**Background**

Fruit growers who may no longer spray under their trees want to kill weeds there with electric current. An orchard-implement maker will build a tractor-mounted electric weeder for them, 60 a year. The maker is a steel fabricator. It has no dedicated press or injection-moulding tools, and two fitters with a hoist assemble each machine.

**Goals**

- Deliver 24 kW to the weeds at 4 km/h, and reach at least 7 kV on dry growth.
- Work six-hour shifts without a stop for energy.
- Treat both sides of a lane at once, each strip at least 450 mm wide and ending at the trunk line. Rows stand 3.2 m apart. The driver must be able to shift each side by 250 mm from the seat.
- Pass trunks of 30 to 130 mm without live metal touching bark, and cover the ground between them.
- Follow soil that lies up to 60 mm above or below the lane, and lanes that rise or fall by 80 mm.
- Survive a strike on a stump without bent steelwork.

**Constraints**

- Tractor: ISO 730 category 2 hitch (span 825 mm, mast 610 mm); 540 rpm PTO, 1 3/8 in with six splines, 40 kW; two double-acting valves at 180 bar; 12 V, lighting and ground-speed sockets.
- Mass: 1,350 kg at most, of which the hitch may carry 800 kg at work.
- Within 300 mm of the trunk line, nothing may stand higher than 400 mm.
- Road width: 2.55 m at most.
- High voltage must stop at a standstill, when the machine is lifted, after a strike, and from stop buttons at the seat and at the rear. Electrodes must be below 60 V within 5 s.
- Rain, dust and air up to 40 °C.
- It must stand safely off the tractor, to ISO 4254-1.

## Design

**What the machine has to bear**

4 km/h is 1.1 m/s, so trunks arrive quickly and stumps hit hard. I design for four cases: a wheel bump at 2.5 g, a 2 kN knock on an applicator, 200 N on whatever feels for trunks, and an applicator pressed sideways against a tree. A solid stump is a fifth case, and there something must let go on purpose.

**Energy for six hours**

A battery would need 24 kW x 6 h = 144 kWh. At about 150 Wh/kg that is 960 kg, which leaves under 400 kg for everything else. A PTO generator weighs about 240 kg with its gearbox, so it wins.

Losses of about 1.6 kW in the electronics and 3.2 kW in the alternator bring the shaft power to 28.8 kW. At 540 rpm that is 510 N m. The bought gearbox is rated 35 kW and steps up 75:27 to 1,500 rpm. The four-pole alternator gives 35 kVA, against 400 V x 43 A x 1.73 = 30 kVA drawn.

**Eight high-voltage modules**

One 24 kW source would stop the machine at its first fault, and would be a hoist job to change. Eight modules of 3 kW weigh about 12 kg each, and seven keep working if one fails. Each rectifies the 400 V, switches it from 18 kHz up through a ferrite transformer, and doubles it to at most 8 kV. Four feed each side.

**Sharing the weight with the lane**

Hung entirely on the hitch, 1,200 kg breaks the 800 kg limit. Two 400 mm wheels at the rear, 1,560 mm behind the lower pins, take part of it. With the centre of gravity about 690 mm behind the pins, each wheel bears 1,200 x 690 / 1,560 / 2 = 265 kg, on a tyre for 375 kg.

A fixed top link would tie the machine rigidly to the tractor, so that the wheels hung over hollows and were overloaded on humps. The top pin therefore floats 40 mm each way in a slot, which gives the wheels 40 x 1,560 / 610 = 102 mm.

At 2.5 g a wheel pushes with 6.5 kN. In the wheels' highest setting the arm's lever puts 6.5 x 314 / 85 = 24 kN on its 16 mm height pin. Lugs on both sides of the arm put that pin in double shear, at 60 MPa, and in bending, at about 360 MPa; its quenched and tempered 42CrMo4 yields at about 900 MPa.

**Reaching two rows from one frame**

Each applicator hangs on an 80 mm square tube that slides in a 110 mm guide on acetal pads. Two guides end to end would each be 470 mm long, and would hold only 170 mm of tube at full reach. Side by side, each guide is 940 mm long and still holds 627 mm. An applicator's 600 N, 907 mm outside the mouth, then presses the tube's inner end onto the pads with 0.9 kN instead of 3.2 kN.

Dragging an applicator over soil takes roughly its own weight, 600 N. A 40/25 cylinder would push with 22.6 kN at 180 bar, so relief valves open at 65 bar: after a little seal friction, 8.1 kN out and 4.9 kN in. Flow regulators hold 80 mm/s, and check valves hold the setting.

**Staying level on uneven soil**

A single swinging arm of 380 mm would tilt 11 degrees for 75 mm of drop, and lift one edge of a 495 mm strip by 98 mm. Two pairs of links, 130 mm apart in height, keep the deck level. It floats on its own weight, 75 mm down to an adjustable screw and about 87 mm up. No motor is needed.

**Trunks push, stumps break**

A fixed blade that the driver steers round each trunk would leave weeds between the trees. Instead, the outer part of each applicator swings back 70 degrees on two sealed ball bearings, and a spring returns it. The spring's estimated 8 to 13 N m means 18 to 29 N at the tip. An HDPE feeler meets the trunk, and the electrodes stand at least 35 mm behind its edge.

For stumps, one M5 bolt of class 4.6 holds the applicator in the way of travel. It shears at about 14.2 mm² x 240 MPa = 3.4 kN. By place and friction I estimate 2.8 to 6.6 kN at the nose, and the links yield at 8.3 kN. An M6 bolt has 1.4 times the area, and could hold to 9 kN and let the links bend. Four sleeved bolts in open slots carry the weight and run out when the small bolt goes.

**Current only through weeds**

Five spring-steel combs a side drag over the plants, in opposite polarity, on epoxy insulators: three under a 25 mm laminate deck, two under the 20 mm laminate of the swing section. An HDPE runner carries what weight the combs don't.

Both poles float. Two trailing discs earth the frame and monitor that earth, so lifting the machine breaks the test current and opens the safety relay. A speed monitor, two break-away sensors, two rear buttons and the cab button open the same relay. It drops two contactors and the gate drivers' supply.

**Air in, rain out**

Two roof fans blow about 0.2 m³/s, roughly 240 W/K, down through the modules and then past the alternator: 7 K, then 13 K more. Air enters through downward louvres, slots and filter mats. The upper cover is shut on the side that faces the tractor's spray.

**Making sixty a year**

The frame is S355 sections and plate, sawn or laser-cut, welded and powder coated. The housing's covers are 2 mm sheet, mostly folded. Laminate and HDPE are routed, and pins and axles turned. The applicator cover needs a simple vacuum-forming tool, and the heat sink an extrusion die. A supplier must punch the upper cover's louvres, as the maker has no press tool for them. Generator, gearbox, drive shaft, cylinders, wheels, switchgear and insulators are bought.

**Leads that move**

A 30 mm conduit hangs in a loop from the frame to each applicator and takes up the slide's stroke. The swing section's lead runs in corrugated conduit between two strain-relief elbows. Two hoses serve each cylinder. Only 12 V leads and an earth strap go to the cabinet door.

**Assembly and service**

Frame, legs and wheels come first, then generator, guides and drive shaft. The module rack, cabinet, slides and applicators follow, and the covers go on last. The generator set, about 240 kg, is lowered in by hoist; that two fitters manage the rest is to be shown on the first machine. A side panel comes off without disturbing the terminal box behind it, but the applicator's plug must first be pulled and passed through the panel's window. Changing a module means taking off a side panel to reach its plugs and lower screws, then lifting off the hood, with fans and upper cover on it, and then the rack lid, which I accept for sealed modules with their plugs underneath.

**Check against the brief**

- Tractor: met by layout, with pins 825 mm apart, a 610 mm mast, a six-spline 1 3/8 in shaft, one valve for each cylinder, and inlets for 12 V, lighting and ground speed.
- 24 kW: missed on wet weeds, met only between 6 and 7.7 kV. Below that each module is limited to 0.5 A, so wet weeds at 4 kV get 16 kW. To give them the same dose, the tractor must slow to 4 x 16 / 24 = 2.7 km/h. Does the buyer accept that, or pay for tapped transformers, with doublers for 3 kW / 4 kV = 0.75 A?
- 7 kV: met, 8 kV. Six-hour shifts: met, within the PTO's 40 kW.
- Strip: met, 495 mm against 450 mm, but it narrows at each trunk. The section needs about 0.5 s, or 0.55 m of travel, to come back, so covering all the ground between trunks is missed: some of it close behind each trunk stays untreated. A second run the other way should reach much of it, but doubles the time: does the buyer want that, or may the gap stay?
- Reach: met, 300 mm against 250 mm. The strip's outer edge moves from 1,462 to 1,762 mm off centre, around the 1,600 mm needed.
- Trunks: live metal stands 35 mm behind the feeler's edge by layout; passing trunks at speed is to be tested.
- Soil: met, 75 mm down and 87 mm up against 60 mm. Lane: met, 102 mm against 80 mm.
- Stump strike: missed for want of a rope; the break-away itself is to be tested. The margin between 6.6 and 8.3 kN is thin, and the bolt's lock nut must be left two turns short. Once it has broken away, only its conduit ties the applicator to the machine, so the driver must stop at once. A steel rope from the frame, long enough for the slide's full reach but taut before the conduit, must take the pull instead; its strength and anchor are to be worked out for an applicator hooked on a stump.
- Mass: 1,200 kg of 1,350 kg, and about 670 kg of 800 kg on the hitch, both to be weighed.
- Height by the trunks: met, 339 mm of 400 mm. Road width: met, 2,444 mm of 2,550 mm with slides in and swing sections latched back.
- Below 60 V: met by sum. 23.5 nF x 20 Mohm = 0.47 s, and 8 kV takes 2.3 s; the earth monitor's 0.5 s makes that 2.8 s of the 5 s allowed.
- Stops: all provided, but late when lifted; response to be tested. The sprung discs leave the ground only about 200 mm up, after the combs, so a lift switch must open the relay sooner. Very dry soil may trip the earth monitor, whose limit must be set from disc readings in such soil.
- Rain, dust and 40 °C: to be tested.
- Parking: ground pressure met by sum, stability to be tested. Two pinned legs carry about 3 kN each with the applicators on the ground. On 80 x 140 mm feet that is 270 kPa, under the 400 kPa allowed.

One weak spot remains. Pressed against a trunk at deck height, the 10 mm holder leg bears the slide's 8.1 kN. If the runner's sole catches in a rut, the lever doubles and the leg yields at about 4.9 kN. The driver must not push a slide out against a rut, but care alone won't do: the relief valves must come down from 65 to 30 bar, for 3.8 kN at most.

I haven't yet put the ropes, the lift switch, the lower relief setting or the tapped transformers into the model that follows. I won't release it without the first three, nor before the buyer has answered; whether it gets the transformers depends on that answer.

design.py (build123d, millimetres) builds the pieces and their assembly, and ends with product, the parts list, where each made piece names the folder of its shop programs. Its other words: bodies: what moves as one, the first standing still; joins: how the copies of a body hold; joints: a tree, each at 0 in the pose drawn; stops: copies that meet at the end of a range; loops: pins that close a linkage; couples: gears, screws, belts and cables; followers: pushed along until they touch; rolls: how it runs on the floor; springs: their two ends; cables: drawn only; order: each copy with the way it comes from, and how far; show: about six seconds of the product at work; stands: false if it is held, hung or bolted down; mounted: what a wall, door or bench holds; along: threaded on before the wire is fixed; pushed: stays until it is moved on; part_of: the larger machine; digs: goes into the ground; yearly: how many are made in a year; spec: the ratings, loads, sizes and flows of such a product; drives: what moves each axis; tools: tool points with their payload. Part 1 of 7:

FILE: design.py
"""Electric orchard weeder for a tractor's three-point hitch: PTO generator, eight high-voltage modules, two applicators."""

from math import acos, asin, atan2, cos, degrees, hypot, pi, radians, sin, tan

from build123d import *


# x to the right, y in the way of travel, z up; the door's face is y = 0.
X, Y, Z = Vector(1, 0, 0), Vector(0, 1, 0), Vector(0, 0, 1)
SIDES = (1, -1)  # right, left
CLEAR = {3: 3.4, 4: 4.5, 5: 5.5, 6: 6.6, 8: 9, 10: 11, 12: 13.5, 16: 17.5, 20: 20.5, 22: 22.5}  # holes for screws
PITCH = {3: 0.5, 4: 0.7, 5: 0.8, 6: 1, 8: 1.25, 10: 1.5, 12: 1.75, 16: 2, 20: 2.5, 24: 3}
SHEET, BEND_R = 2, 2  # covers and cabinet
RIVET_NUT = {6: 9, 8: 11}  # holes for rivet nuts
CORNER = 5.5  # a folded tray's flanges stop this far short of its corners
RELIEF = 1  # the slit beside a bend that is welded shut afterwards

# Frame
PLATE_X, PLATE_T = 422, 10  # side plates, inner face
PLATE_REAR, PLATE_KNEE_Y, PLATE_LOW, PLATE_KNEE_Z = 60, 350, 395, 520
RAIL_X, RAIL_Z, RAIL_H, RAIL_REAR = 438, 660, 60, 14
POST, POST_WALL = 40, 4
FLOOR_Z = RAIL_Z + RAIL_H
FRAME_X = RAIL_X + POST / 2
FRONT_Y = 1170  # length of the housing
POST_Y = (65, 350, FRONT_Y - POST / 2)
EAVES_Z = 1345
POST_H = EAVES_Z - POST - FLOOR_Z
LINTEL, LINTEL_WALL = 25, 2
SHELF_T, SHELF_Y = 10, (30, 388)
REAR_WALL_Y, REAR_WALL_T = 380, 8
BACKBONE, BACKBONE_WALL, STAY, STAY_WALL = 60, 5, 30, 3
BED_Y, BED_Z, BED_W, BED_H, BED_WALL = (560, 940), 460, 100, 50, 6
BEARER, BEARER_WALL, BEARER_Z = 50, 5, 1000
PAN_T, PAN_R, PAN_Z, PAN_KNEE, PAN_FLAT, PAN_TOP = 3, 4, 322, 385, 285, 445
PAN_SCREWS = [(y, 425) for y in (480, 780, 1100)]
REFLECTOR_Z, REFLECTOR_D = 468, 85
EARTH_X, EARTH_PITCH, EARTH_W, EARTH_T, EARTH_KNEE, EARTH_BEND_R = 300, 140, 80, 5, 130, 40
EARTH_INSULATOR, EARTH_SEAT, EARTH_SEAT_T, EARTH_LEAD_AT = 60, (90, 210), 12, (235, 1135)
EARTH_FREE = 21  # bent so many degrees further than it sits on hard ground, a tine presses with 450 N; with its disc 50 mm deep in the soil, with 350
DISC_X, DISC_Y, DISC_D, DISC_T, DISC_BEVEL, DISC_DEPTH = 360, 600, 280, 4, 12, 50
DISC_Z = DISC_D / 2
DISC_AXLE_D, DISC_HUB, DISC_BLOCK, DISC_BOLT_X = 20, (-19, 25), (40, 30), 24
TEST_SCREW_Z = 520
STUD_L, STUD_Z, DRAIN_D = 14, (1160, 1270), 60

# Headstock, ISO 730 category 2: pins 28 and 25.4, span 825, mast 610
HEAD_Y, HEAD_TUBE, HEAD_WALL = 1500, 100, 8
HEAD_LOW_Y, HEAD_LOW_Z = 1300, 355  # behind the drive shaft's cross joint, so that the shaft can droop 41 degrees when the machine is lifted
HEAD_TOP = RAIL_Z + HEAD_TUBE
HITCH_Y, HITCH_Z, HITCH_SPAN, MAST_H = 1620, 450, 825, 610
HITCH_PIN_D, HITCH_COLLAR, HITCH_LUG_T, HITCH_PIN_L, LINCH_AT, LINCH_HOLE = 28, 8, 20, 72, 55, 12
TOP_PIN_D, MAST_SLOT, MAST_X, MAST_T = 25.4, 25.8, 27, 15
TOP_PIN_L, TOP_LINCH_AT, HITCH_THREAD = 112, 92, (-62, -22)
MAST_FLOAT = 40  # each way in the top link's slot: the wheels rise and fall 100 mm, and bear 265 kg each while the lower links are held at height
HITCH_LUG_X = HITCH_SPAN / 2 - HITCH_COLLAR - HITCH_LUG_T
BRACE, BRACE_WALL, BRACE_X, BRACE_ANGLE = 50, 4, 380, 35
BRACE_L = (BRACE_X - MAST_X - MAST_T) / cos(radians(BRACE_ANGLE))
HOLDER_T, COUPLER_X, COUPLER_Z = 6, (110, 160), 55

STAND, STAND_WALL, STAND_SOCKET, STAND_SOCKET_Z, STAND_SOCKET_L = 50, 4, 60, 410, 200
STAND_FOOT, STAND_FOOT_T, STAND_FOOT_OUT, STAND_PIN_AT, STAND_PIN_L = (80, 140), 8, 11, 150, 76
STAND_X, STAND_DROP = PLATE_X + PLATE_T + STAND_SOCKET / 2, STAND_SOCKET_Z - STAND_FOOT_T
STAND_STOP_AT = STAND_SOCKET_L + STAND_DROP + 6.5  # the stop bolt's head lands on the socket

# Wheel carriage
TYRE_D, TYRE_W, RIM_D, TRACK = 400, 170, 203, 644
AXLE_Y, AXLE_Z = 60, TYRE_D / 2
ROD_Y, ROD_Z, ROD_D, ROD_L, ROD_THREAD, ROD_HOLE = 320, 400, 16, 456, 32, 16.5
ARM_X, ARM_T, LUG_X, LUG_T = 168, 20, 189, 12
INNER_LUG_X = ARM_X - LUG_T - 0.5  # each arm lies in a fork: 20 kN on its ring pin give 50 MPa of shear and 300 of bending
RING_PIN_R, RING_PIN_ANGLE, RING_PIN_STEP, RING_PIN_D = 85, 9, 21, 16  # three height settings
RING_PIN_L, RING_PIN_EYE, RING_LINCH_AT, RING_LINCH_D = 65, 45, 51, 6
ARM_SLOPE, ARM_BOSS, GUARD_AT, GUARD_T = 47, 32, 172, 6
GUARD_TOP, GUARD_ARCH, GUARD_LEGS = 35, (110, -30), (155, -150)
CROSS_TUBE_AT = (200, 282)
HUB_L, AXLE_D, AXLE_COLLAR, AXLE_THREAD, HUB_SPACER_L, SPACER_BORE = 90, 25, 32, 30, 60, 26
AXLE_BODY, AXLE_SPIGOT, AXLE_FLANGE, AXLE_FLANGE_T = 36, 25, 60, 10
WHEEL_BEARING, WHEEL_BALL = (AXLE_D, 52, 15), 8  # bore, outside, width

# Generator drive
FLANGE_Y, ROTOR_Z = 1030, 730
GEAR_MODULE, WHEEL_TEETH, PINION_TEETH, PRESSURE_ANGLE, BACKLASH = 4, 75, 27, 20, 0.3
GEAR_CENTRES = GEAR_MODULE * (WHEEL_TEETH + PINION_TEETH) / 2
PTO_Z = ROTOR_Z - GEAR_CENTRES
SAE_D, SAE_SPIGOT, SAE_PCD, SAE_BOLTS = 403, 362, 381, 12  # SAE 4
PTO_D, PTO_ROOT, PTO_SPLINE = 34.9, 28, 8.6  # ISO 500 type 1, six splines
FOOT_X, FOOT_DROP, FOOT_T, MOUNT_H = 210, 225, 16, 45
PICKUP_Y, YOKE_HALF, YOKE_BOLT, GUARD_SCREW_Y, CROSS_Y = 75, 27, (197, 28), 146, (325, 1028)

# Cabinet
DOOR_W, DOOR_H, DOOR_Z, DOOR_DEPTH = 800, 600, 1015, 15
CABINET_W, CABINET_H, CABINET_FRONT, CABINET_BACK, CABINET_LIP = 790, 590, 16, 300, 25
CABINET_BOLTS = [(s * 330, y) for s in SIDES for y in (80, 220)]
VENT, VENT_CUT, VENT_SLOTS, VENT_PITCH = 204, 177, 12, 14
OUTLET_AT, INLET_AT = (212, 140), (-207, -149)  # on the door, from its middle
LATCH_AT = [(-351, 200), (-351, -205)]
BEACON_AT, ISOLATOR_AT = (-278, 240), (-172, 125)
HINGE_X, HINGE_Y, HINGE_Z, HINGE_L = 408, 14, (-220, 220), 40
DOOR_SWING = 110  # the stay ends it, 5 degrees short of the side panel
STAY_POST_AT, STAY_POST_L, STAY_TAB_AT, STAY_TAB_T, DOOR_STAY_D = (-60, 110), 30, (258, 38), 5, 14
FEED_D, FEED_Z, FEED_CLAMP_Z, FEED_CLAMP_X, CLAMP_H = 19, 1265, (880, 1070), (200, -20), 52
LOOP_Y, LOOP_X, LOOP_Z, LOOP_DROP, DOOR_LEAD_Z, DOOR_CLAMP_X = 45, 280, 970, 150, 1010, (110, -60)  # the door's two 12 V leads
SWITCH, SWITCH_SHAFT, SWITCH_TIP_Y = (70, 80, 80), 6, 22
GEAR_PLATE, GEAR_PLATE_T, GEAR_PLATE_Z, STANDOFF_L = (720, 460), 3, 1050, 20
GEAR_FACE = CABINET_BACK - STANDOFF_L - GEAR_PLATE_T
GEAR_SCREWS = [(s * 340, k * 210) for s in SIDES for k in SIDES]
DIN_L, DIN_H, DIN_SCREW = 480, 7.5, 230  # EN 60715 rail, 35 x 7.5
DIN_AT = [(0, 975), (-110, 1160), (0, 860)]  # breakers; contactors, isolator and relays; module terminals
BREAKER_X = [54 * k - 189 for k in range(8)]
STRIP_END = BREAKER_X[-1] + 27
CONTACTOR_X, RELAY_X, TERMINAL_X = (-295, -237), -70, 40
EARTH_MONITOR_X, SPEED_MONITOR_X, RELAY_W = -112, -42, 22.5
CONTROLLER, CONTROLLER_AT = (140, 100), (250, 1150)
ENTRY_Z, ENTRY_W, ENTRY_H = 768, 700, 40
ENTRY_X = {"earth": -330, "stop": -300, "probe": -275, "cab stop": -230, "cab": 220, "rear fan": 236, "front fan": 251, "supply": 268, "tower": 285, "pickup": 300, "alternator": 330}
ENTRY_HOLES = {**{x: 13 for x in BREAKER_X}, **{x: {"earth": 7, "cab": 8, "cab stop": 8, "supply": 10, "alternator": 20}.get(name, 6) for name, x in ENTRY_X.items()}}

# Covers
PANEL_X = FRAME_X + SHEET
PANEL_Z, PANEL_REAR, PANEL_LEAN, PANEL_LIP = (640, 1308), -25, 3, 18
PANEL_SCREW_Z, FRONT_SCREW_Z = (790, 1235), (110, POST_H - 110)
STOP_AT, CONDUIT_AT = (160, 1100), (750, 1150)  # the stop buttons are reached from behind, away from the applicators
GLAND_X, GLAND_T, GLAND_W, GLAND_PAD, CONDUIT_WINDOW = 450, 4, 50, (110, 200), (70, 130)  # the window passes the applicator's plug
HOOD_Z, HOOD_X, HOOD_KNEE, HOOD_SKIRT, HOOD_REAR, HOOD_LIP = 1446, 440, 1352, 1310, 35, 21
HOOD_SCREW_Y = (150, 600, 1050)
APRON_Y, APRON_LEAN, APRON_W, APRON_LEDGE, APRON_SCREW_Y = 40, 25, 830, -5, 25
APRON_SLOTS, APRON_PITCH, APRON_FIRST, APRON_SLOT, APRON_SLANT, APRON_SLOT_AT = 20, 17.5, 34, (54, 7.5), 30, 40
SCREEN, SCREEN_T, SCREEN_SCREW_X = (824, 64), 1, 403
COWL_Y, COWL_H, COWL_X, COWL_LEAN, COWL_FOOT, COWL_LIP, COWL_INSET = (590, 1130), 238, 222, 22, 30, 24, 12
COWL_BASE = COWL_X + COWL_H * tan(radians(COWL_LEAN))
COWL_BOLTS = [(s * (COWL_BASE + 17), y) for s in SIDES for y in (690, 1030)]
COWL_SLOTS, COWL_PITCH, COWL_FIRST, COWL_SLOT, COWL_SLANT, COWL_SLOT_Z = 7, 21, 66, (54, 8), 27, 180
COWL_SCREWS = [(0, 200), *[(s * x, z) for s in SIDES for x, z in ((218, 198), (248, 125), (279, 48))]]
COWL_LOCK_Z, COWL_RIM, COWL_FRAME_T = 159, 34, 6
LOUVRE, LOUVRES, LOUVRE_PITCH, INTAKE_AT, INTAKE_MAT, MAT_T = (215, 14, 9), (2, 11), (225, 18), 130, (456, 210), 10  # in the cowl's sides
COWL_DRAIN = 3  # the cowl's ends stand this far off the hood, and water runs out under them
TOWER_Y, TOWER_D, TOWER_BASE, TOWER_TIER = 680, 70, 76, 56
FAN_Y, FAN, FAN_H, FAN_HOLE, FAN_SCREW, FAN_PLUG = (735, 945), 200, 60, 184, 85, 28
COLLAR_H, COLLAR_WALL, FAN_FLANGE_T = 34, 3, 6
FAN_Z = HOOD_Z + COLLAR_H + FAN_FLANGE_T
ROOF_SOCKET_X, ROOF_SOCKET_Z, COWL_SOCKET_Z = 235, 1380, 55
SOCKET_AT = [*[(x, 1100) for x in (200, 270, 340, -230)], (ROOF_SOCKET_X, ROOF_SOCKET_Z)]
CAB_BOX_AT, CAB_BOX = (-110, 1210), (80, 140, 60)
FRONT_SLOTS, FRONT_PITCH, FRONT_SLOT, FRONT_SLOT_Z = 30, 24, (110, 8), 860
BEAM_Y, BEAM_Z, BEAM_H, BEAM_T, BEAM_DEPTH = -32, 670, 66, 3, 30
BEAM_BOLTS, LAMP_LEAD_D = [(y, 678) for y in (32, 92)], 16
BEAM_EAR_Y = BEAM_BOLTS[-1][0] + 18
BEAM_SCREW_X, BEAM_SCREW_Y, LEAD_GUARD, LEAD_GUARD_T = (-405, 0, 405), 18, (830, 60), 4
LAMP_X, LAMP, LAMP_STUDS = 372, (154, 52), 100

# Module rack and modules
RACK_W, RACK_Y, RACK_L, RACK_T, RACK_LIP, RACK_MOUNT_H = 820, 750, 660, 3, 25, 30
RACK_WINDOW, RACK_WINDOW_X = (230, 70), 258
RACK_MOUNTS = [(s * 392, k * 280) for s in SIDES for k in SIDES]
MODULE_X, MODULE_Y = (80, 270), 180
MODULE_Z = BEARER_Z + RACK_MOUNT_H + RACK_T
SINK_W, SINK_L, SINK_BASE, FIN_H, FIN_T, FIN_PITCH, FINS = 245, 360, 12, 45, 5, 24, 11
SINK_END_X, SINK_SIDE_Y = 96, (70, 290)
CASE_T, CASE_H, CASE_SOCKET_Z, CASE_INSET, OUTPUT_AT = 1.5, 100, 60, 2, (-95, 76)
SEAL_W, SEAL_T, SEAL_GAP = 6, 3, 2
PLENUM, PLENUM_W = (RACK_W - 10, RACK_L - 14), 30  # the hood squeezes its seal from 65 to 48; drawn as it sits
BOARD_T, BOARD_Z, BOARD_EDGE, BOARD_Y = 2, 12, 6, 100
POWER_BOARD, POWER_X, GATE_BOARD, GATE_X, GATE_Y = (156, 122), -36, (60, 146), 84, 88
IGBT_AT, IGBT_LEGS, IGBT_PITCH = [(-60, 124), (-12, 124)], 21, 5.45  # TO-247
RECTIFIER_AT = (-60, 21)
CHOKE_AT, TRANSFORMER_AT, TRANSFORMER_FEET, DOUBLER_Y, DOUBLER_FEET = (-84, 215), (36, 222), 48, 312, 84

# Side slides
SLIDE_Y, SLIDE_Z, SLIDE_OFFSET = 1310, 728, 60
GUIDE, GUIDE_WALL, GUIDE_L = 110, 5, 940
SLIDE, SLIDE_WALL, SLIDE_L = 80, 6, 1160
SLIDE_END, END_T, END_W, END_Z = 755, 12, 100, (672, 855)
SLIDE_IN, STROKE = 40, 300
PAD_T, PAD_W, PAD_SCREW_Y, SHIM_T, SHIM_W = 8, 40, 28, 1.5, 88  # shims of 0.5 to 3 are chosen at assembly, for 0.5 to 1 mm of play
KEEPER_T, KEEPER_W, KEEPER_LIP, KEEPER_SCREW_X, SHIM_TAB, SHIM_SLOT = 3, 110, 32, -18, 30, 3.5
SHIM_L, PAD_CORNER = GUIDE_L + 2 * KEEPER_T - 1, GUIDE / 2 - GUIDE_WALL - SHIM_T
PAD_ROOM = 7  # at the tail; a pad outgrows the guide by 4.5 mm in 50 K
PAD_L = SHIM_L - PAD_ROOM
KEEPER_SCREWS = [(s * (GUIDE_L / 2 + KEEPER_SCREW_X), 0) for s in SIDES]
PAD_SCREW_X = GUIDE_L / 2 + KEEPER_SCREW_X
PAD_SCREWS = [(PAD_SCREW_X, s * PAD_SCREW_Y) for s in SIDES]
SEAT_X, SEAT_W, SEAT_T, SEAT_L, GUIDE_FOOT_T = 380, 70, 12, 250, 15
SEAT_Z = SLIDE_Z - GUIDE / 2 - GUIDE_FOOT_T
RAM_Z, RAM_PIN_X, RAM_CLOSED, RAM_EYE, RAM_LUG_T = 820, 715, 470, 30, 12
RAM_SHIM = 1
RAM_BASE_X = RAM_PIN_X - SLIDE_IN - RAM_CLOSED

# Height parallelograms
LINK_X, LINK_L, LINK_Z, LINK_RISE, LINK_H, LINK_T, LINK_Y, LINK_EYE = 580, 380, 482, 130, 36, 20, 90, 58
SLEEVE_D, SLEEVE_BORE, SLEEVE_L, BUSH_D, BUSH_L, BUSH_FLANGE = 36, 22, 226, 23, 20, 1.5
CHEEK_Y, CHEEK_T, CHEEK_LOW = 115, 10, 445
LINK_PIN_D, LINK_PIN_L, LINK_PIN_THREAD = 20, 300, 23
BRACKET_X, BRACKET_T, WEB_T = 525, 12, 16
HANGER_Z = SLIDE_Z - SLIDE / 2
TAIL_L, TAIL_R, HEIGHT_SCREW_L, HEIGHT = 70, 14, 65, 75
TAIL_GAP = TAIL_L * HEIGHT / LINK_L  # the height screw stands this far back, so that the applicator sinks 75 mm into a hollow
HOLDER_X, HOLDER_WEB_T, HOLDER_L, HOLDER_Z = 1054, 10, 350, (420, 565)
HOLDER_BOLT_Y, HOLDER_BOLT_Z, LEG_T, LEG_R = 150, (462, 532), 10, 24
# Break-away: only an M5 shear bolt holds the applicator in the way of travel. A strike of 2.8 to 6.6 kN on the deck's nose shears it, and the holder bolts
# run out of their open slots; the links yield at 8.3 kN. The slots rise toward their mouths, so that the strike's moment doesn't jam them
HOLDER_SLOT_RISE, HOLDER_SLEEVE_D, HOLDER_SLEEVE_WALL, HOLDER_SLEEVE_L, HOLDER_WASHER_T = 15, 18, 2.5, 11.2, 6
SHEAR_BOLT_Z, BREAK_SENSOR_AT = sum(HOLDER_BOLT_Z) / 2, (-160, 500)
SHEAR_NUT_GAP = 2 * PITCH[5]  # the lock nut is left two turns short, so that the holder bolts take the tilt and the shear bolt is only sheared

# Applicators: u runs outward from the beam's inner face
APP_X, APP_Y, APP_L = 972, 810, 1000
DECK_W, DECK_T, DECK_Z, DECK_NOSE = 290, 25, 208, 40
DECK_TOP = DECK_Z + DECK_T
SPAR, SPAR_WALL = 100, 5
SPAR_TOP = DECK_TOP + SPAR
SPAR_SLEEVE_D, SPAR_SLEEVE_WALL = 20, 3
SPAR_BOLT_U, SPAR_BOLT_Y = 38, (SLIDE_Y - HOLDER_BOLT_Y, SLIDE_Y + HOLDER_BOLT_Y, 1060, 1660)
NUT_CAP_D, NUT_CAP_H, NUT_CAP_WALL = 34, 31, 4
WALL_T, WALL_Z, WALL_NOSE = 6, (28, 305), (360, 230)
WALL_SCREW_Y, WALL_SCREW_Z, WALL_STRIP, STRIP_T = [850 + 230 * k for k in range(5)], 282, 36, 4
CLIP_Y, CLIP_L, CLIP_H = 965, 110, 44
RUNNER_T, RUNNER_REAR, RUNNER_NOSE, RUNNER_SCREW_Y = 25, 1298, (130, 100), (1360, 1485, 1610, 1735)
RIB_T, RIB_L, RIB_H, RIB_BEHIND, RIB_SCREW_IN, RIB_TIE_Z = 20, 130, 120, 92, (25, 95), 143
BARREL_D, BARREL_L, BARREL_IN, BARREL_BORE, COUNTERSINK = 12, 20, 25, 40, 18
RUNNER_U = DECK_W - RUNNER_T
BOX_U, BOX_Y, BOX, BOX_FEET, PLUG_HOLE = 50, 925, (80, 150, 70), 86, 25
FLAP_T, FLAP_W, FLAP_SLOPE, FLAP_TRAIL, FLAP_SCREW_U, FLAP_SCREW_Y, CLAMP_W = 4, 276, 45, 320, (25, 145, 265), 832, 30
ROW_Y, ROW_SPAN, ROW_W, ROW_FINGERS, ROW_INSULATOR = (1750, 1580, 1410), 60, 210, 7, 70
SET_BACK = 45  # from the edge that a trunk can touch to live metal
ROW_U = DECK_W - SET_BACK - ROW_W / 2
COMB_T, COMB_GAP, COMB_SLOPE, COMB_TRAIL, BAR_T = 1, 6, 55, 160, 6
COMB_FREE = 25  # degrees that the fingers are bent further than they sit: they reach 35 to 45 mm below the runner's sole
TERMINAL_AT, LUG_REACH, LUG_H, LUG_PALM = 72, 11, 14, 1.5
LEAD_U, LEAD_HOLE, LEAD_Y = 75, 14, (*(y + 40 for y in ROW_Y[1:]), ROW_Y[0] - 40)
COVER_U, COVER_Y, COVER_W, COVER_L, COVER_H, COVER_T, COVER_R = 195, 1075, 186, 522, 98, 2.5, 14
CAP_Y, CAP_HOLE, COVER_POST_L = 120, 24, 96
COVER_TOP = DECK_TOP + COVER_POST_L + COVER_T  # the rim stands clear of the deck, and water drains under it
COVER_SCREWS = [*[(s * 68, -225) for s in SIDES], (0, 237)]  # clear of all that swings

# Swing sections: a runs outward from the pivot, b rearward
PIVOT_U, PIVOT_Y, SWING, POSED = 235, 1230, 70, {1: 53, -1: 0}
WING_Z, WING_T, CARRIER_D, CARRIER_T, CARRIER_PCD = 132, 20, 100, 8, 72
WING_TOP = WING_Z + WING_T
FEELER_RUN, FEELER_TIP, FEELER_W, FEELER_T, FEELER_PROUD = (50, 250), (390, 215), 26, 12, 3
FEELER_SHOULDER = DECK_W - PIVOT_U - 3  # fully swung, the feeler lies inside the deck's edge
WING_ROWS, WING_ROW_W, WING_SPAN, WING_FINGERS, WING_INSULATOR = [(90, 66), (215, 165)], 160, 90, 5, 60  # 35 mm and more behind the feeler's edge
WING_COMB_T, WING_COMB_SLOPE, WING_COMB_TRAIL = 0.5, 45, 120
WING_FLAP_A, WING_FLAP_B, WING_FLAP_W, WING_FLAP_TRAIL, WING_FLAP_SCREWS, WING_STRIP_T = 200, 210, 150, 260, 50, 8
WING_LEAD = (WING_ROWS[0][0] - TERMINAL_AT - LUG_REACH, -WING_ROWS[0][1])  # over the first comb's lug, and always under the deck
ELBOW_Y, ELBOW_H, ELBOW_REACH, ELBOW_TURN, CORRUGATED_D = 980, 18, 30, 30, 13
BUSHING_Y = (*LEAD_Y, PIVOT_Y)  # three combs, and the pivot's earth wire
HOUSING_D, HOUSING_FLANGE, HOUSING_FLANGE_T, HOUSING_PCD, HOUSING_LIP = 57, 84, 8, 70, 42
PIVOT_D, PIVOT_COLLAR, PIVOT_FLAT, PIVOT_BEARING, PIVOT_BALL = 25, 31, 10, (25, 47, 12), 6.5
HOUSING_TOP = DECK_TOP + HOUSING_FLANGE_T
LEVER_Z, LEVER_T, LEVER_R, LEVER_W, BUFFER_AT, BUFFER_D, BUFFER_H = 256, 12, 60, 30, 55, 30, 35
PIVOT_SPACER_L = LEVER_Z - HOUSING_TOP
HOUSING_L = 2 * PIVOT_BEARING[2] + PIVOT_SPACER_L
SPRING_Z, SPRING_D, SPRING_WIRE, SPRING_COILS, SPRING_FREE, SPRING_POST_D = LEVER_Z + LEVER_T + 24, 34, 3.5, 36, 184, 12
ANCHOR_U, ANCHOR_Y, ANCHOR_EYE, ANCHOR_T, ANCHOR_FOOT = 186, 862, 905, 5, 28
DAMPER_R, DAMPER_AT, DAMPER_POST_D = 100, (140, 880), 20
DAMPER_D, DAMPER_CLOSED, DAMPER_STROKE, STRUT_EYE = 22, 288, 125, 10
LEVER_TOP = LEVER_Z + LEVER_T
CATCH_Y, CATCH_D, CATCH_NOSE, CATCH_STROKE, CATCH_FOOT, CATCH_FOOT_T, CATCH_NOTCH = 1342, 12, 45, 20, (52, 54), 5, 16
CATCH_Z = LEVER_Z + LEVER_T / 2 - DECK_TOP


# ---------------------------------------------------------------- sketches and features

def outline(points):
    """A closed outline; a third number rounds that corner."""
    with BuildSketch() as sketch:
        Polygon(*[p[:2] for p in points], align=None)
        for radius in sorted({p[2] for p in points if len(p) > 2 and p[2]}):
            spots = [p[:2] for p in points if p[2:] == (radius,)]
            fillet([v for v in sketch.vertices() if any(hypot(v.X - x, v.Y - y) < 1e-4 for x, y in spots)], radius)
    return sketch.sketch


def folded(points, t, r):
    """The section of a folded sheet: the points run along one face, and the metal lies to their left."""
    path = [Vector(*p[:2]) for p in points]
    ways = [(b - a).normalized() for a, b in zip(path, path[1:])]
    face, back = [], []
    for k, p in enumerate(path):
        before, after = ways[max(k - 1, 0)], ways[min(k, len(ways) - 1)]
        q = p + Z.cross(before + after) * t / (1 + before.dot(after))
        inner = points[k][2] if len(points[k]) > 2 else r
        turn = before.cross(after).Z
        radii = (0, 0) if abs(turn) < 1e-6 else (inner + t, inner) if turn > 0 else (inner, inner + t)
        face.append((p.X, p.Y, radii[0]))
        back.append((q.X, q.Y, radii[1]))
    return outline(face + back[::-1])


def mirrored(points):
    """The right half of a symmetric outline, completed by its left half."""
    return [*points, *[(-x, *rest) for x, *rest in points[::-1]]]


def rounded(w, h, r):
    with BuildSketch() as sketch:
        RectangleRounded(w, h, r) if r else Rectangle(w, h)
    return sketch.sketch


def sector(r, start, end):
    with BuildSketch() as sketch:
        Polygon((0, 0), *[polar(2 * r, start + (end - start) * k / 2) for k in range(3)], align=None)
        Circle(r, mode=Mode.INTERSECT)
    return sketch.sketch


def box_section(w, h, wall):
    with BuildSketch() as sketch:
        RectangleRounded(w, h, 2 * wall)
        RectangleRounded(w - 2 * wall, h - 2 * wall, wall, mode=Mode.SUBTRACT)
    return sketch.sketch


def hexagon(across):
    with BuildSketch() as sketch:
        RegularPolygon(across / 2, 6, major_radius=False)
    return sketch.sketch


def slots(size, places):
    """Round-ended slots at (x, y, angle from upright)."""
    with BuildSketch() as sketch:
        with Locations(*[Location((x, y), 90 + angle) for x, y, angle in places]):
            SlotOverall(*size)
    return sketch.sketch


def splines(play=0.0):
    with BuildSketch() as sketch:
        with PolarLocations(0, 3):
            Rectangle(2 * PTO_D, PTO_SPLINE + 2 * play)
        Circle(PTO_ROOT / 2 + play)
        Circle(PTO_D / 2 + play, mode=Mode.INTERSECT)
    return sketch.sketch


def gear(teeth, first):
    """Involute spur teeth; the first one points to that angle."""
    pitch, pressure = GEAR_MODULE * teeth / 2, radians(PRESSURE_ANGLE)
    radii = [pitch + k * GEAR_MODULE for k in (-1.25, -0.6, 0, 0.5, 1)]

    def half(r):
        a = acos(min(1, pitch * cos(pressure) / r))
        return degrees((pi * GEAR_MODULE - BACKLASH) / 4 / pitch + tan(pressure) - pressure - tan(a) + a)

    flanks = [[polar(r, first + 360 * k / teeth + s * half(r)) for r in radii[::-s]] for k in range(teeth) for s in (-1, 1)]
    with BuildSketch() as sketch:
        with BuildLine():
            for flank, after in zip(flanks, flanks[1:] + flanks[:1]):
                Spline(*flank)
                Line(flank[-1], after[0])
        make_face()
    return sketch.sketch


def across(section, start, end, mode=Mode.ADD):
    """Extrudes a (y, z) sketch along x."""
    extrude(Plane.YZ.offset(start) * section, end - start, dir=X, mode=mode)


def along(section, start, end, mode=Mode.ADD):
    """Extrudes an (x, z) sketch along y."""
    extrude(Plane.XZ.offset(-start) * section, end - start, dir=Y, mode=mode)


def upward(section, start, end, mode=Mode.ADD):
    """Extrudes an (x, y) sketch along z."""
    extrude(Plane.XY.offset(start) * section, end - start, dir=Z, mode=mode)


def turn(profile, mode=Mode.ADD):
    """Revolves (radius, z) points about z."""
    revolve(Plane.XZ * outline(profile), Axis.Z, mode=mode)


def turn_y(profile, z=0, mode=Mode.ADD):
    """Revolves (radius, y) points about a line along y."""
    revolve(Plane.XY.offset(z) * outline(profile), Axis((0, 0, z), Y), mode=mode)


def boss(d, points, way, length, mode=Mode.ADD):
    with Locations(*[Plane(p, z_dir=way) for p in points]):
        Cylinder(d / 2, length, align=(Align.CENTER, Align.CENTER, Align.MIN), mode=mode)


def drill(d, points, way, depth):
    boss(d, points, way, depth, Mode.SUBTRACT)


def tap_blind(d, points, way, depth):
    """A thread of that depth, in a core hole three pitches deeper."""
    drill(d, points, way, depth)
    drill(round(d - PITCH[d], 1), points, way, depth + 3 * PITCH[d])


def block(xs, ys, zs, mode=Mode.ADD):
    with Locations((sum(xs) / 2, sum(ys) / 2, sum(zs) / 2)):
        Box(*(abs(b - a) for a, b in (xs, ys, zs)), mode=mode)


def about(half):
    return -half, half


def polar(r, angle):
    return r * cos(radians(angle)), r * sin(radians(angle))


def ring_of(d, count, first=0):
    return [polar(d / 2, first + 360 * k / count) for k in range(count)]


def corners(size, edge):
    return [(s * (size[0] / 2 - edge), k * (size[1] / 2 - edge)) for s in SIDES for k in SIDES]


def ring(bore, outside, width):
    with BuildPart() as part:
        Cylinder(outside / 2, width, align=(Align.CENTER, Align.CENTER, Align.MIN))
        Hole(bore / 2)
    return part.part


def sealed_bearing(size, ball, outer):
    """A deep-groove bearing's inner ring with its row of balls, or its outer ring with both seals."""
    bore, outside, width = size
    pitch = (bore + outside) / 2
    lip = pitch - 0.6 * ball
    with BuildPart() as part:
        add(ring(lip + 0.6, outside, width) if outer else ring(bore, lip, width))
        chamfer(part.edges().filter_by(GeomType.CIRCLE).group_by(SortBy.RADIUS)[-1 if outer else 0], 0.5)
        with Locations((0, 0, width / 2)):
            Torus(pitch / 2, ball / 2 + (0.05 if outer else 0), mode=Mode.SUBTRACT if outer else Mode.ADD)
    return part.part


# ---------------------------------------------------------------- welded frame

def make_side_plate():
    nose, low, chin = HEAD_Y + HEAD_TUBE / 2, HEAD_LOW_Z - HEAD_TUBE / 2 - 12, HEAD_TUBE / 2 + 15
    shape = [(PLATE_REAR, RAIL_Z), (PLATE_REAR, RAIL_Z - 30, 10), (PLATE_KNEE_Y, PLATE_KNEE_Z, 30), (PLATE_KNEE_Y, PLATE_LOW, 5),
             (FRONT_Y + 20, PLATE_LOW, 20), (HEAD_LOW_Y - chin, low, 20), (HEAD_LOW_Y + chin, low, 20), (nose, PLATE_LOW, 20), (nose, RAIL_Z)]
    with BuildPart() as part:
        across(outline([(y - PLATE_REAR, z - RAIL_Z, *r) for y, z, *r in shape]), 0, PLATE_T)
        drill(8, [(0, y - PLATE_REAR, z - RAIL_Z) for y, z in PAN_SCREWS], X, PLATE_T)
    return part.part


def make_rear_wall():
    top, knee, low = (z - REFLECTOR_Z for z in (FLOOR_Z - SHELF_T, PAN_KNEE + 3, PAN_Z + PAN_T + 2))
    step, neck = RAIL_Z - REFLECTOR_Z - 2, RAIL_X - POST / 2 - 2
    with BuildPart() as part:
        along(outline(mirrored([(PAN_FLAT - 2, low), (PLATE_X, knee), (PLATE_X, step), (neck, step), (neck, top)])), 0, REAR_WALL_T)
        drill(6, [(0, 0, 0)], Y, REAR_WALL_T)
        drill(8, [(0, 0, TEST_SCREW_Z - REFLECTOR_Z)], Y, REAR_WALL_T)  # test point of the frame's earth
        drill(LAMP_LEAD_D, [(LAMP_X, 0, BEAM_Z - REFLECTOR_Z)], Y, REAR_WALL_T)  # lead of the tail lamps
    return part.part


def make_backbone():
    with BuildPart() as part:
        across(box_section(BACKBONE, BACKBONE, BACKBONE_WALL), *about(PLATE_X))
    return part.part


def make_lug_stay():
    with BuildPart() as part:
        across(box_section(STAY, STAY, STAY_WALL), 0, PLATE_X - LUG_X - LUG_T)
    return part.part


def make_bed():
    half = BED_W / 2
    with BuildPart() as part:
        across(outline(mirrored([(half, 0), (half, BED_H), (half - BED_WALL, BED_H), (half - BED_WALL, BED_WALL)])), *about(PLATE_X))
        drill(CLEAR[16], [(s * FOOT_X, 0, 0) for s in SIDES], Z, BED_WALL)
    return part.part


def make_rail():
    with BuildPart() as part:
        along(box_section(POST, RAIL_H, POST_WALL), RAIL_REAR, FRONT_Y)
        drill(RIVET_NUT[8], [(-POST / 2, y, z - RAIL_Z - RAIL_H / 2) for y, z in BEAM_BOLTS], X, POST)
    return part.part


def make_post():
    with BuildPart() as part:
        upward(box_section(POST, POST, POST_WALL), 0, POST_H)
        drill(RIVET_NUT[8], [(POST / 2, 0, z - FLOOR_Z) for z in PANEL_SCREW_Z], -X, POST_WALL)
    return part.part


def make_front_post():
    with BuildPart() as part:
        upward(box_section(POST, POST, POST_WALL), 0, POST_H)
        drill(RIVET_NUT[8], [(POST / 2, 0, z - FLOOR_Z) for z in PANEL_SCREW_Z], -X, POST_WALL)
        drill(RIVET_NUT[8], [(0, POST / 2, z) for z in FRONT_SCREW_Z], -Y, POST_WALL)
    return part.part


def make_eaves_rail():
    with BuildPart() as part:
        along(box_section(POST, POST, POST_WALL), RAIL_REAR, FRONT_Y)
        drill(RIVET_NUT[8], [(-POST / 2, y, 0) for y in HOOD_SCREW_Y], X, POST)
        drill(RIVET_NUT[6], [(0, APRON_SCREW_Y, POST / 2)], -Z, POST_WALL)
    return part.part


def make_lintel():
    with BuildPart() as part:
        across(box_section(LINTEL, LINTEL, LINTEL_WALL), *about(RAIL_X - POST / 2))
    return part.part


def make_shelf():
    with BuildPart() as part:
        block(about(RAIL_X - POST / 2), (0, SHELF_Y[1] - SHELF_Y[0]), (-SHELF_T, 0))
        drill(10, [(x, y - SHELF_Y[0], 0) for x, y in CABINET_BOLTS], -Z, SHELF_T)
        drill(6, [(STAY_POST_AT[0], STAY_POST_AT[1] - SHELF_Y[0], 0)], -Z, SHELF_T)
    return part.part


def make_bearer():
    wall, half = BEARER_WALL, (POST_Y[2] - POST_Y[1] + POST) / 2
    with BuildPart() as part:
        along(outline([(0, 0), (BEARER, 0), (BEARER, wall), (wall, wall), (wall, BEARER), (0, BEARER)]), *about(half))
        drill(CLEAR[8], [(RAIL_X - POST / 2 - x, y, 0) for x, y in RACK_MOUNTS if x > 0], Z, wall)
    return part.part


def make_gland_post():
    """Carries the terminal box and the conduit, so that the side panel comes off without them."""
    low, top, (w, h) = FLOOR_Z - CONDUIT_AT[1], FLOOR_Z + POST_H - CONDUIT_AT[1], GLAND_PAD
    with BuildPart() as part:
        across(outline(mirrored([(GLAND_W / 2, low), (GLAND_W / 2, -h / 2, 10), (w / 2, -h / 2, 10), (w / 2, h / 2, 10), (GLAND_W / 2, h / 2, 10), (GLAND_W / 2, top)])), -GLAND_T, 0)
        drill(40.5, [(0, 0, 0)], -X, GLAND_T)
    return part.part


def make_guide_seat():
    with BuildPart() as part:
        block((-SEAT_W / 2, PLATE_X - SEAT_X), about(SEAT_L / 2), (-SEAT_T, 0))
        drill(CLEAR[12], [(0, s * SLIDE_OFFSET, 0) for s in SIDES], -Z, SEAT_T)
    return part.part


def make_lower_head_tube():
    with BuildPart() as part:
        across(box_section(HEAD_TUBE, HEAD_TUBE, HEAD_WALL), *about(PLATE_X))
    return part.part


def make_upper_head_tube():
    with BuildPart() as part:
        across(box_section(HEAD_TUBE, HEAD_TUBE, HEAD_WALL), *about(PLATE_X + PLATE_T))
    return part.part


def make_hitch_lug():
    """Welded to the front of the lower head tube, and to the front and the underside of the upper one."""
    back, front, flat = HEAD_LOW_Y + HEAD_TUBE / 2 - HITCH_Y, HEAD_Y + HEAD_TUBE / 2 - HITCH_Y, HEAD_TUBE / 2 - 2 * HEAD_WALL
    low, under, top = HEAD_LOW_Z - HITCH_Z, RAIL_Z - HITCH_Z, HEAD_TOP - 2 * HEAD_WALL - HITCH_Z
    with BuildPart() as part:
        across(outline([(back, low - flat), (55, -50, 50), (55, 30, 50), (front + 45, top, 10), (front, top), (front, under), (HEAD_Y - flat - HITCH_Y, under),
                        (HEAD_Y - flat - HITCH_Y, 30, 60), (back, low + flat)]), 0, HITCH_LUG_T)
        drill(24.5, [(0, 0, 0)], X, HITCH_LUG_T)
    return part.part


def make_mast_plate():
    """Welded to the top and the front of the upper head tube."""
    back, front, foot = HEAD_Y - 34 - HITCH_Y, HEAD_Y + HEAD_TUBE / 2 - HITCH_Y, HEAD_TOP - HITCH_Z - MAST_H
    with BuildPart() as part:
        across(outline([(back, foot), (front, foot), (front, foot - 84), (front + 45, foot - 84, 15), (MAST_FLOAT + 45, -30, 40), (MAST_FLOAT + 45, 45, 40), (back, 45, 60)]), 0, MAST_T)
        across(slots((2 * MAST_FLOAT + MAST_SLOT, MAST_SLOT), [(0, 0, 90)]), 0, MAST_T, Mode.SUBTRACT)
    return part.part


def make_brace():
    head, foot = BRACE / 2 * tan(radians(BRACE_ANGLE)), BRACE / 2 / tan(radians(BRACE_ANGLE))
    with BuildPart() as part:
        across(box_section(BRACE, BRACE, BRACE_WALL), -BRACE, BRACE_L + BRACE)
        upward(outline([(head, -BRACE / 2), (BRACE_L - foot, -BRACE / 2), (BRACE_L + foot, BRACE / 2), (-head, BRACE / 2)]), *about(BRACE), Mode.INTERSECT)
    return part.part


def make_hose_holder():
    middle = sum(COUPLER_X) / 2
    with BuildPart() as part:
        along(outline(mirrored([(55, 0), (55, COUPLER_Z + 30, 12)])), 0, HOLDER_T)
        drill(CLEAR[22], [(x - middle, 0, COUPLER_Z) for x in COUPLER_X], Y, HOLDER_T)
    return part.part


def make_leg_socket():
    with BuildPart() as part:
        upward(box_section(STAND_SOCKET, STAND_SOCKET, STAND_WALL), 0, STAND_SOCKET_L)
        drill(ROD_HOLE, [(0, -STAND_SOCKET / 2, STAND_PIN_AT)], Y, STAND_SOCKET)
    return part.part


def make_parking_leg():
    with BuildPart() as part:
        upward(box_section(STAND, STAND, STAND_WALL), 0, STAND_STOP_AT + 21.5)
        drill(ROD_HOLE, [(0, -STAND / 2, STAND_PIN_AT + z) for z in (0, STAND_DROP)], Y, STAND)
        drill(CLEAR[8], [(0, -STAND / 2, STAND_STOP_AT)], Y, STAND)
    return part.part


def make_leg_foot():
    """3 kN on it press the ground with 270 kPa; ISO 4254-1 allows 400."""
    with BuildPart() as part:
        upward(Pos(STAND_FOOT_OUT, 0) * rounded(*STAND_FOOT, 12), -STAND_FOOT_T, 0)
        drill(12, [(0, 0, 0)], -Z, STAND_FOOT_T)  # drain
    return part.part


def pin_end(d, length):
    r = d / 2 - 0.05
    return [(r, 0), (r, length - 5), (r - 3, length), (0, length)]


def hitch_pin_profile():
    end = HITCH_THREAD[0]
    return [(0, end), (10, end), (12, end + 2), (12, -HITCH_COLLAR), (20, -HITCH_COLLAR), (20, 0), *pin_end(HITCH_PIN_D, HITCH_PIN_L)]


def make_hitch_pin():
    with BuildPart() as part:
        turn(hitch_pin_profile())
        drill(LINCH_HOLE, [(-20, 0, LINCH_AT)], X, 40)
    return part.part


def top_pin_profile():
    return [(0, -14), (16, -14), (17, -13), (17, 0), *pin_end(TOP_PIN_D, TOP_PIN_L)]


def make_top_pin():
    with BuildPart() as part:
        turn(top_pin_profile())
        drill(LINCH_HOLE, [(-20, 0, TOP_LINCH_AT)], X, 40)
    return part.part


TINE_BOLTS = [(s * EARTH_X, HEAD_LOW_Y + y) for s in SIDES for y in about(EARTH_PITCH / 2)]
TINE_SEAT_Z = HEAD_LOW_Z - HEAD_TUBE / 2
TINE_Z = TINE_SEAT_Z - EARTH_SEAT_T - EARTH_INSULATOR


def make_belly_pan():
    x, notch = PLATE_X + PLATE_T + PAN_T, rounded(ARM_T + 16, 2 * (REAR_WALL_Y - PLATE_KNEE_Y), 5)
    with BuildPart() as part:
        along(folded(mirrored([(PAN_FLAT, 0), (x, PAN_KNEE - PAN_Z), (x, PAN_TOP - PAN_Z)][::-1])[::-1], PAN_T, PAN_R), 0, FRONT_Y - PLATE_KNEE_Y)
        drill(CLEAR[8], [(-x, y - PLATE_KNEE_Y, z - PAN_Z) for y, z in PAN_SCREWS], X, 2 * x)
        drill(DRAIN_D, [(0, FLANGE_Y + PICKUP_Y - PLATE_KNEE_Y, 0)], Z, PAN_T)  # reaches the gearbox's drain plug
        for s in SIDES:
            drill(LEAD_HOLE, [(s * EARTH_LEAD_AT[0], EARTH_LEAD_AT[1] - PLATE_KNEE_Y, 0)], Z, PAN_T)
            upward(Pos(s * (ARM_X + ARM_T / 2), 0) * notch, 0, PAN_T, Mode.SUBTRACT)  # the wheel arm swings in here
    return part.part


def make_tine_seat():
    with BuildPart() as part:
        upward(rounded(*EARTH_SEAT, 15), -EARTH_SEAT_T, 0)
        drill(CLEAR[12], [(0, y, 0) for y in about(EARTH_PITCH / 2)], -Z, EARTH_SEAT_T)
    return part.part


def make_earthing_tine():
    """A trailing leaf spring that presses a disc through the turf into the soil. The right one earths the frame; the left one is the earth monitor's probe."""
    axle, low, (block_l, block_h) = DISC_Y - HEAD_LOW_Y, DISC_Z + EARTH_T - TINE_Z, DISC_BLOCK
    way = [(EARTH_SEAT[1] / 2, 0), (-EARTH_KNEE, 0), (axle + block_l, low + block_h / 2), (axle - block_l / 2, low + block_h / 2)]
    with BuildPart() as part:
        across(folded(way, EARTH_T, EARTH_BEND_R), *about(EARTH_W / 2))
        drill(CLEAR[12], [(0, y, 0) for y in about(EARTH_PITCH / 2)], -Z, EARTH_T)
        drill(CLEAR[6], [(0, 0, 0)], -Z, EARTH_T)
        drill(CLEAR[10], [(x, axle, 0) for x in about(DISC_BOLT_X)], -Z, TINE_Z)
    return part.part


def make_disc_axle():
    """A block under the tine's end, with a stub axle and its collar; z runs outward from the disc."""
    middle, (inner, outer), (length, high) = EARTH_X - DISC_X, DISC_HUB, DISC_BLOCK
    with BuildPart() as part:
        upward(rounded(high, length, 3), middle - EARTH_W / 2, inner - 0.3)
        turn([(0, inner - 1), (DISC_AXLE_D / 2, inner - 1), (DISC_AXLE_D / 2, outer + 0.3), (18, outer + 0.3), (18, outer + 8, 3), (0, outer + 8)])
        drill(10, [(high / 2, 0, middle + z) for z in about(DISC_BOLT_X)], -X, 24)
    return part.part


def make_earthing_disc():
    r, t, bore, (inner, outer) = DISC_D / 2, DISC_T / 2, DISC_AXLE_D / 2 + 0.04, DISC_HUB
    with BuildPart() as part:
        turn([(bore, inner), (22, inner), (22, -t), (r - DISC_BEVEL, -t), (r, -0.2), (r, 0.2), (r - DISC_BEVEL, t), (45, t), (45, t + 6), (22, t + 6), (22, outer), (bore, outer)])
    return part.part


# ---------------------------------------------------------------- wheel carriage

def ring_pin_hole(step=0):
    """(y, z) from the cross rod."""
    return polar(RING_PIN_R, 180 + RING_PIN_ANGLE + step * RING_PIN_STEP)


def on_arm_edge(distance, out=0):
    """(y, z) on the wheel arm's rear edge, from the axle."""
    (a, b), (c, d) = polar(distance, ARM_SLOPE), polar(ARM_BOSS + out, ARM_SLOPE + 90)
    return a + c, b + d


def make_carriage_lug():
    wall = REAR_WALL_Y - ROD_Y
    with BuildPart() as part:
        across(outline([(wall, -50), (-50, -72, 15), (-112, -60, 20), (-112, 40, 20), (wall, 75)]), 0, LUG_T)
        drill(ROD_HOLE, [(0, 0, 0), *[(0, *ring_pin_hole(k)) for k in (-1, 0, 1)]], X, LUG_T)
    return part.part

def make_wheel_arm():
    rod = (ROD_Y - AXLE_Y, ROD_Z - AXLE_Z)
    pin = [a + b for a, b in zip(rod, ring_pin_hole())]
    with BuildPart() as part:
        across(outline([(*on_arm_edge(-ARM_BOSS), 28), (*on_arm_edge(-ARM_BOSS, -2 * ARM_BOSS), 28), (rod[0] + 32, rod[1] - 85, 40), (rod[0] + 32, rod[1] + 32, 28), (*on_arm_edge(280), 40)]), 0, ARM_T)
        drill(AXLE_SPIGOT, [(0, 0, 0)], X, ARM_T)
        drill(ROD_HOLE, [(0, *rod), (0, *pin)], X, ARM_T)
        tap_blind(10, [(ARM_T / 2, *on_arm_edge(GUARD_AT))], (0, *polar(1, ARM_SLOPE - 90)), 20)
    return part.part


def make_carriage_tube():
    with BuildPart() as part:
        across(box_section(POST, POST, POST_WALL), *about(ARM_X))
    return part.part


def make_carriage_plate():
    edge = ARM_X + ARM_T + 4
    with BuildPart() as part:
        upward(outline(mirrored([(*GUARD_ARCH, 30), (*GUARD_LEGS, 8), (edge, GUARD_LEGS[1], 5), (edge, GUARD_TOP, 5)])), 0, GUARD_T)
        drill(CLEAR[10], [(s * (ARM_X + ARM_T / 2), 0, 0) for s in SIDES], Z, GUARD_T)
    return part.part


def cross_rod_profile():
    r, end = ROD_D / 2, ROD_L / 2
    return [(0, -end), (r - 1.5, -end), (r, 1.5 - end), (r, end - 1.5), (r - 1.5, end), (0, end)]


def make_cross_rod():
    with BuildPart() as part:
        turn(cross_rod_profile())
    return part.part


HUB_AT = TRACK / 2 - HUB_L / 2 - ARM_X - ARM_T  # from the arm's outer face
AXLE_THREADS = {24: (-ARM_T - AXLE_THREAD, -ARM_T), 20: (HUB_AT + HUB_L + AXLE_THREAD, HUB_AT + HUB_L + 2)}


def stub_axle_profile():
    """The M24 nut draws the flange onto the arm with 150 kN; 99 kN keep it shut under a wheel's 870 N m."""
    r, seat, ((inner, _), (outer, _)) = AXLE_D / 2, HUB_AT + HUB_L - 1, AXLE_THREADS.values()
    spigot, flange, body, collar = AXLE_SPIGOT / 2 - 0.02, AXLE_FLANGE / 2, AXLE_BODY / 2, AXLE_COLLAR / 2
    return [(0, inner), (10, inner), (12, inner + 2), (12, 3 - ARM_T), (spigot, 4 - ARM_T), (spigot, 0), (flange, 0), (flange, AXLE_FLANGE_T),
            (body + 4, AXLE_FLANGE_T), (body, AXLE_FLANGE_T + 10), (body, HUB_AT - 5), (collar, HUB_AT - 3), (collar, HUB_AT),
            (r, HUB_AT), (r, seat - 0.5), (r - 0.5, seat), (10, seat), (10, outer - 1.5), (8.5, outer), (0, outer)]


def make_stub_axle():
    with BuildPart() as part:
        turn(stub_axle_profile())
    return part.part


def make_hub_spacer():
    return ring(SPACER_BORE, AXLE_COLLAR, HUB_SPACER_L)


# ---------------------------------------------------------------- covers

def panel_edge(z):
    return PANEL_REAR + (z - FLOOR_Z) * tan(radians(PANEL_LEAN))


def side_panel(side):
    (low, top), ear = PANEL_Z, BEAM_Z + BEAM_H / 2 - 5 - FLOOR_Z  # notched round the rear beam's ear
    start, lean = FLOOR_Z - 10, Plane((0, PANEL_REAR, 0), x_dir=X, z_dir=(0, *polar(1, 90 - PANEL_LEAN)))
    lip = folded([(-PANEL_LIP, 0), (0, 0), (0, 40)], SHEET, BEND_R)
    with BuildPart() as part:
        across(outline([(0, ear), (BEAM_EAR_Y + 4, ear, 4), (BEAM_EAR_Y + 4, low - FLOOR_Z), (FRONT_Y, low - FLOOR_Z), (FRONT_Y, top - FLOOR_Z), (panel_edge(top) + 20, top - FLOOR_Z), (0, start - FLOOR_Z)]), -SHEET, 0)
        extrude(lean.offset(start - FLOOR_Z + 2) * lip, top - start - 2, dir=lean.z_dir)
        drill(CLEAR[8], [(0, y, z - FLOOR_Z) for y in POST_Y for z in PANEL_SCREW_Z], -X, SHEET)
        drill(CLEAR[22], [(0, STOP_AT[0], STOP_AT[1] - FLOOR_Z)], -X, SHEET)
        across(Pos(CONDUIT_AT[0], CONDUIT_AT[1] - FLOOR_Z) * rounded(*CONDUIT_WINDOW, 10), -SHEET, 0, Mode.SUBTRACT)
        if side < 0:
            mirror(about=Plane.YZ, mode=Mode.REPLACE)
    return part.part


def make_right_panel():
    return side_panel(1)


def make_left_panel():
    return side_panel(-1)


def make_hood():
    knee, skirt, rear = HOOD_KNEE - HOOD_Z, HOOD_SKIRT - HOOD_Z, panel_edge(HOOD_SKIRT)
    with BuildPart() as part:
        along(folded(mirrored([(PANEL_X, skirt), (PANEL_X, knee), (HOOD_X, 0)]), SHEET, BEND_R), rear, FRONT_Y + SHEET)
        across(outline([(rear, knee + 3), (HOOD_REAR + 8, -6), (HOOD_REAR + 8, 1), (rear - 1, 1), (rear - 1, knee + 3)]), *about(PANEL_X + 1), Mode.SUBTRACT)
        across(folded([(HOOD_REAR + 30, 0), (HOOD_REAR, 0), (HOOD_REAR - HOOD_LIP, -HOOD_LIP)], SHEET, BEND_R), *about(HOOD_X - 6))
        drill(CLEAR[8], [(-PANEL_X, y, EAVES_Z - POST / 2 - HOOD_Z) for y in HOOD_SCREW_Y], X, 2 * PANEL_X)
        drill(FAN_HOLE, [(0, y, 0) for y in FAN_Y], -Z, SHEET)
        drill(RIVET_NUT[8], [(x, y, 0) for x, y in COWL_BOLTS], -Z, SHEET)
    return part.part


def make_fan_collar():
    """Welded tight round a fan's hole, it keeps out the water that runs over the hood."""
    return ring(FAN_HOLE, FAN_HOLE + 2 * COLLAR_WALL, COLLAR_H)


def make_fan_flange():
    with BuildPart() as part:
        upward(rounded(FAN, FAN, 8), 0, FAN_FLANGE_T)
        drill(FAN_HOLE, [(0, 0, 0)], Z, FAN_FLANGE_T)
        drill(5, [(x, y, 0) for x, y in corners((2 * FAN_SCREW,) * 2, 0)], Z, FAN_FLANGE_T)
    return part.part


APRON_FACE = Plane((0, APRON_Y, SHEET), x_dir=X, z_dir=(0, *polar(1, 180 - APRON_LEAN)))
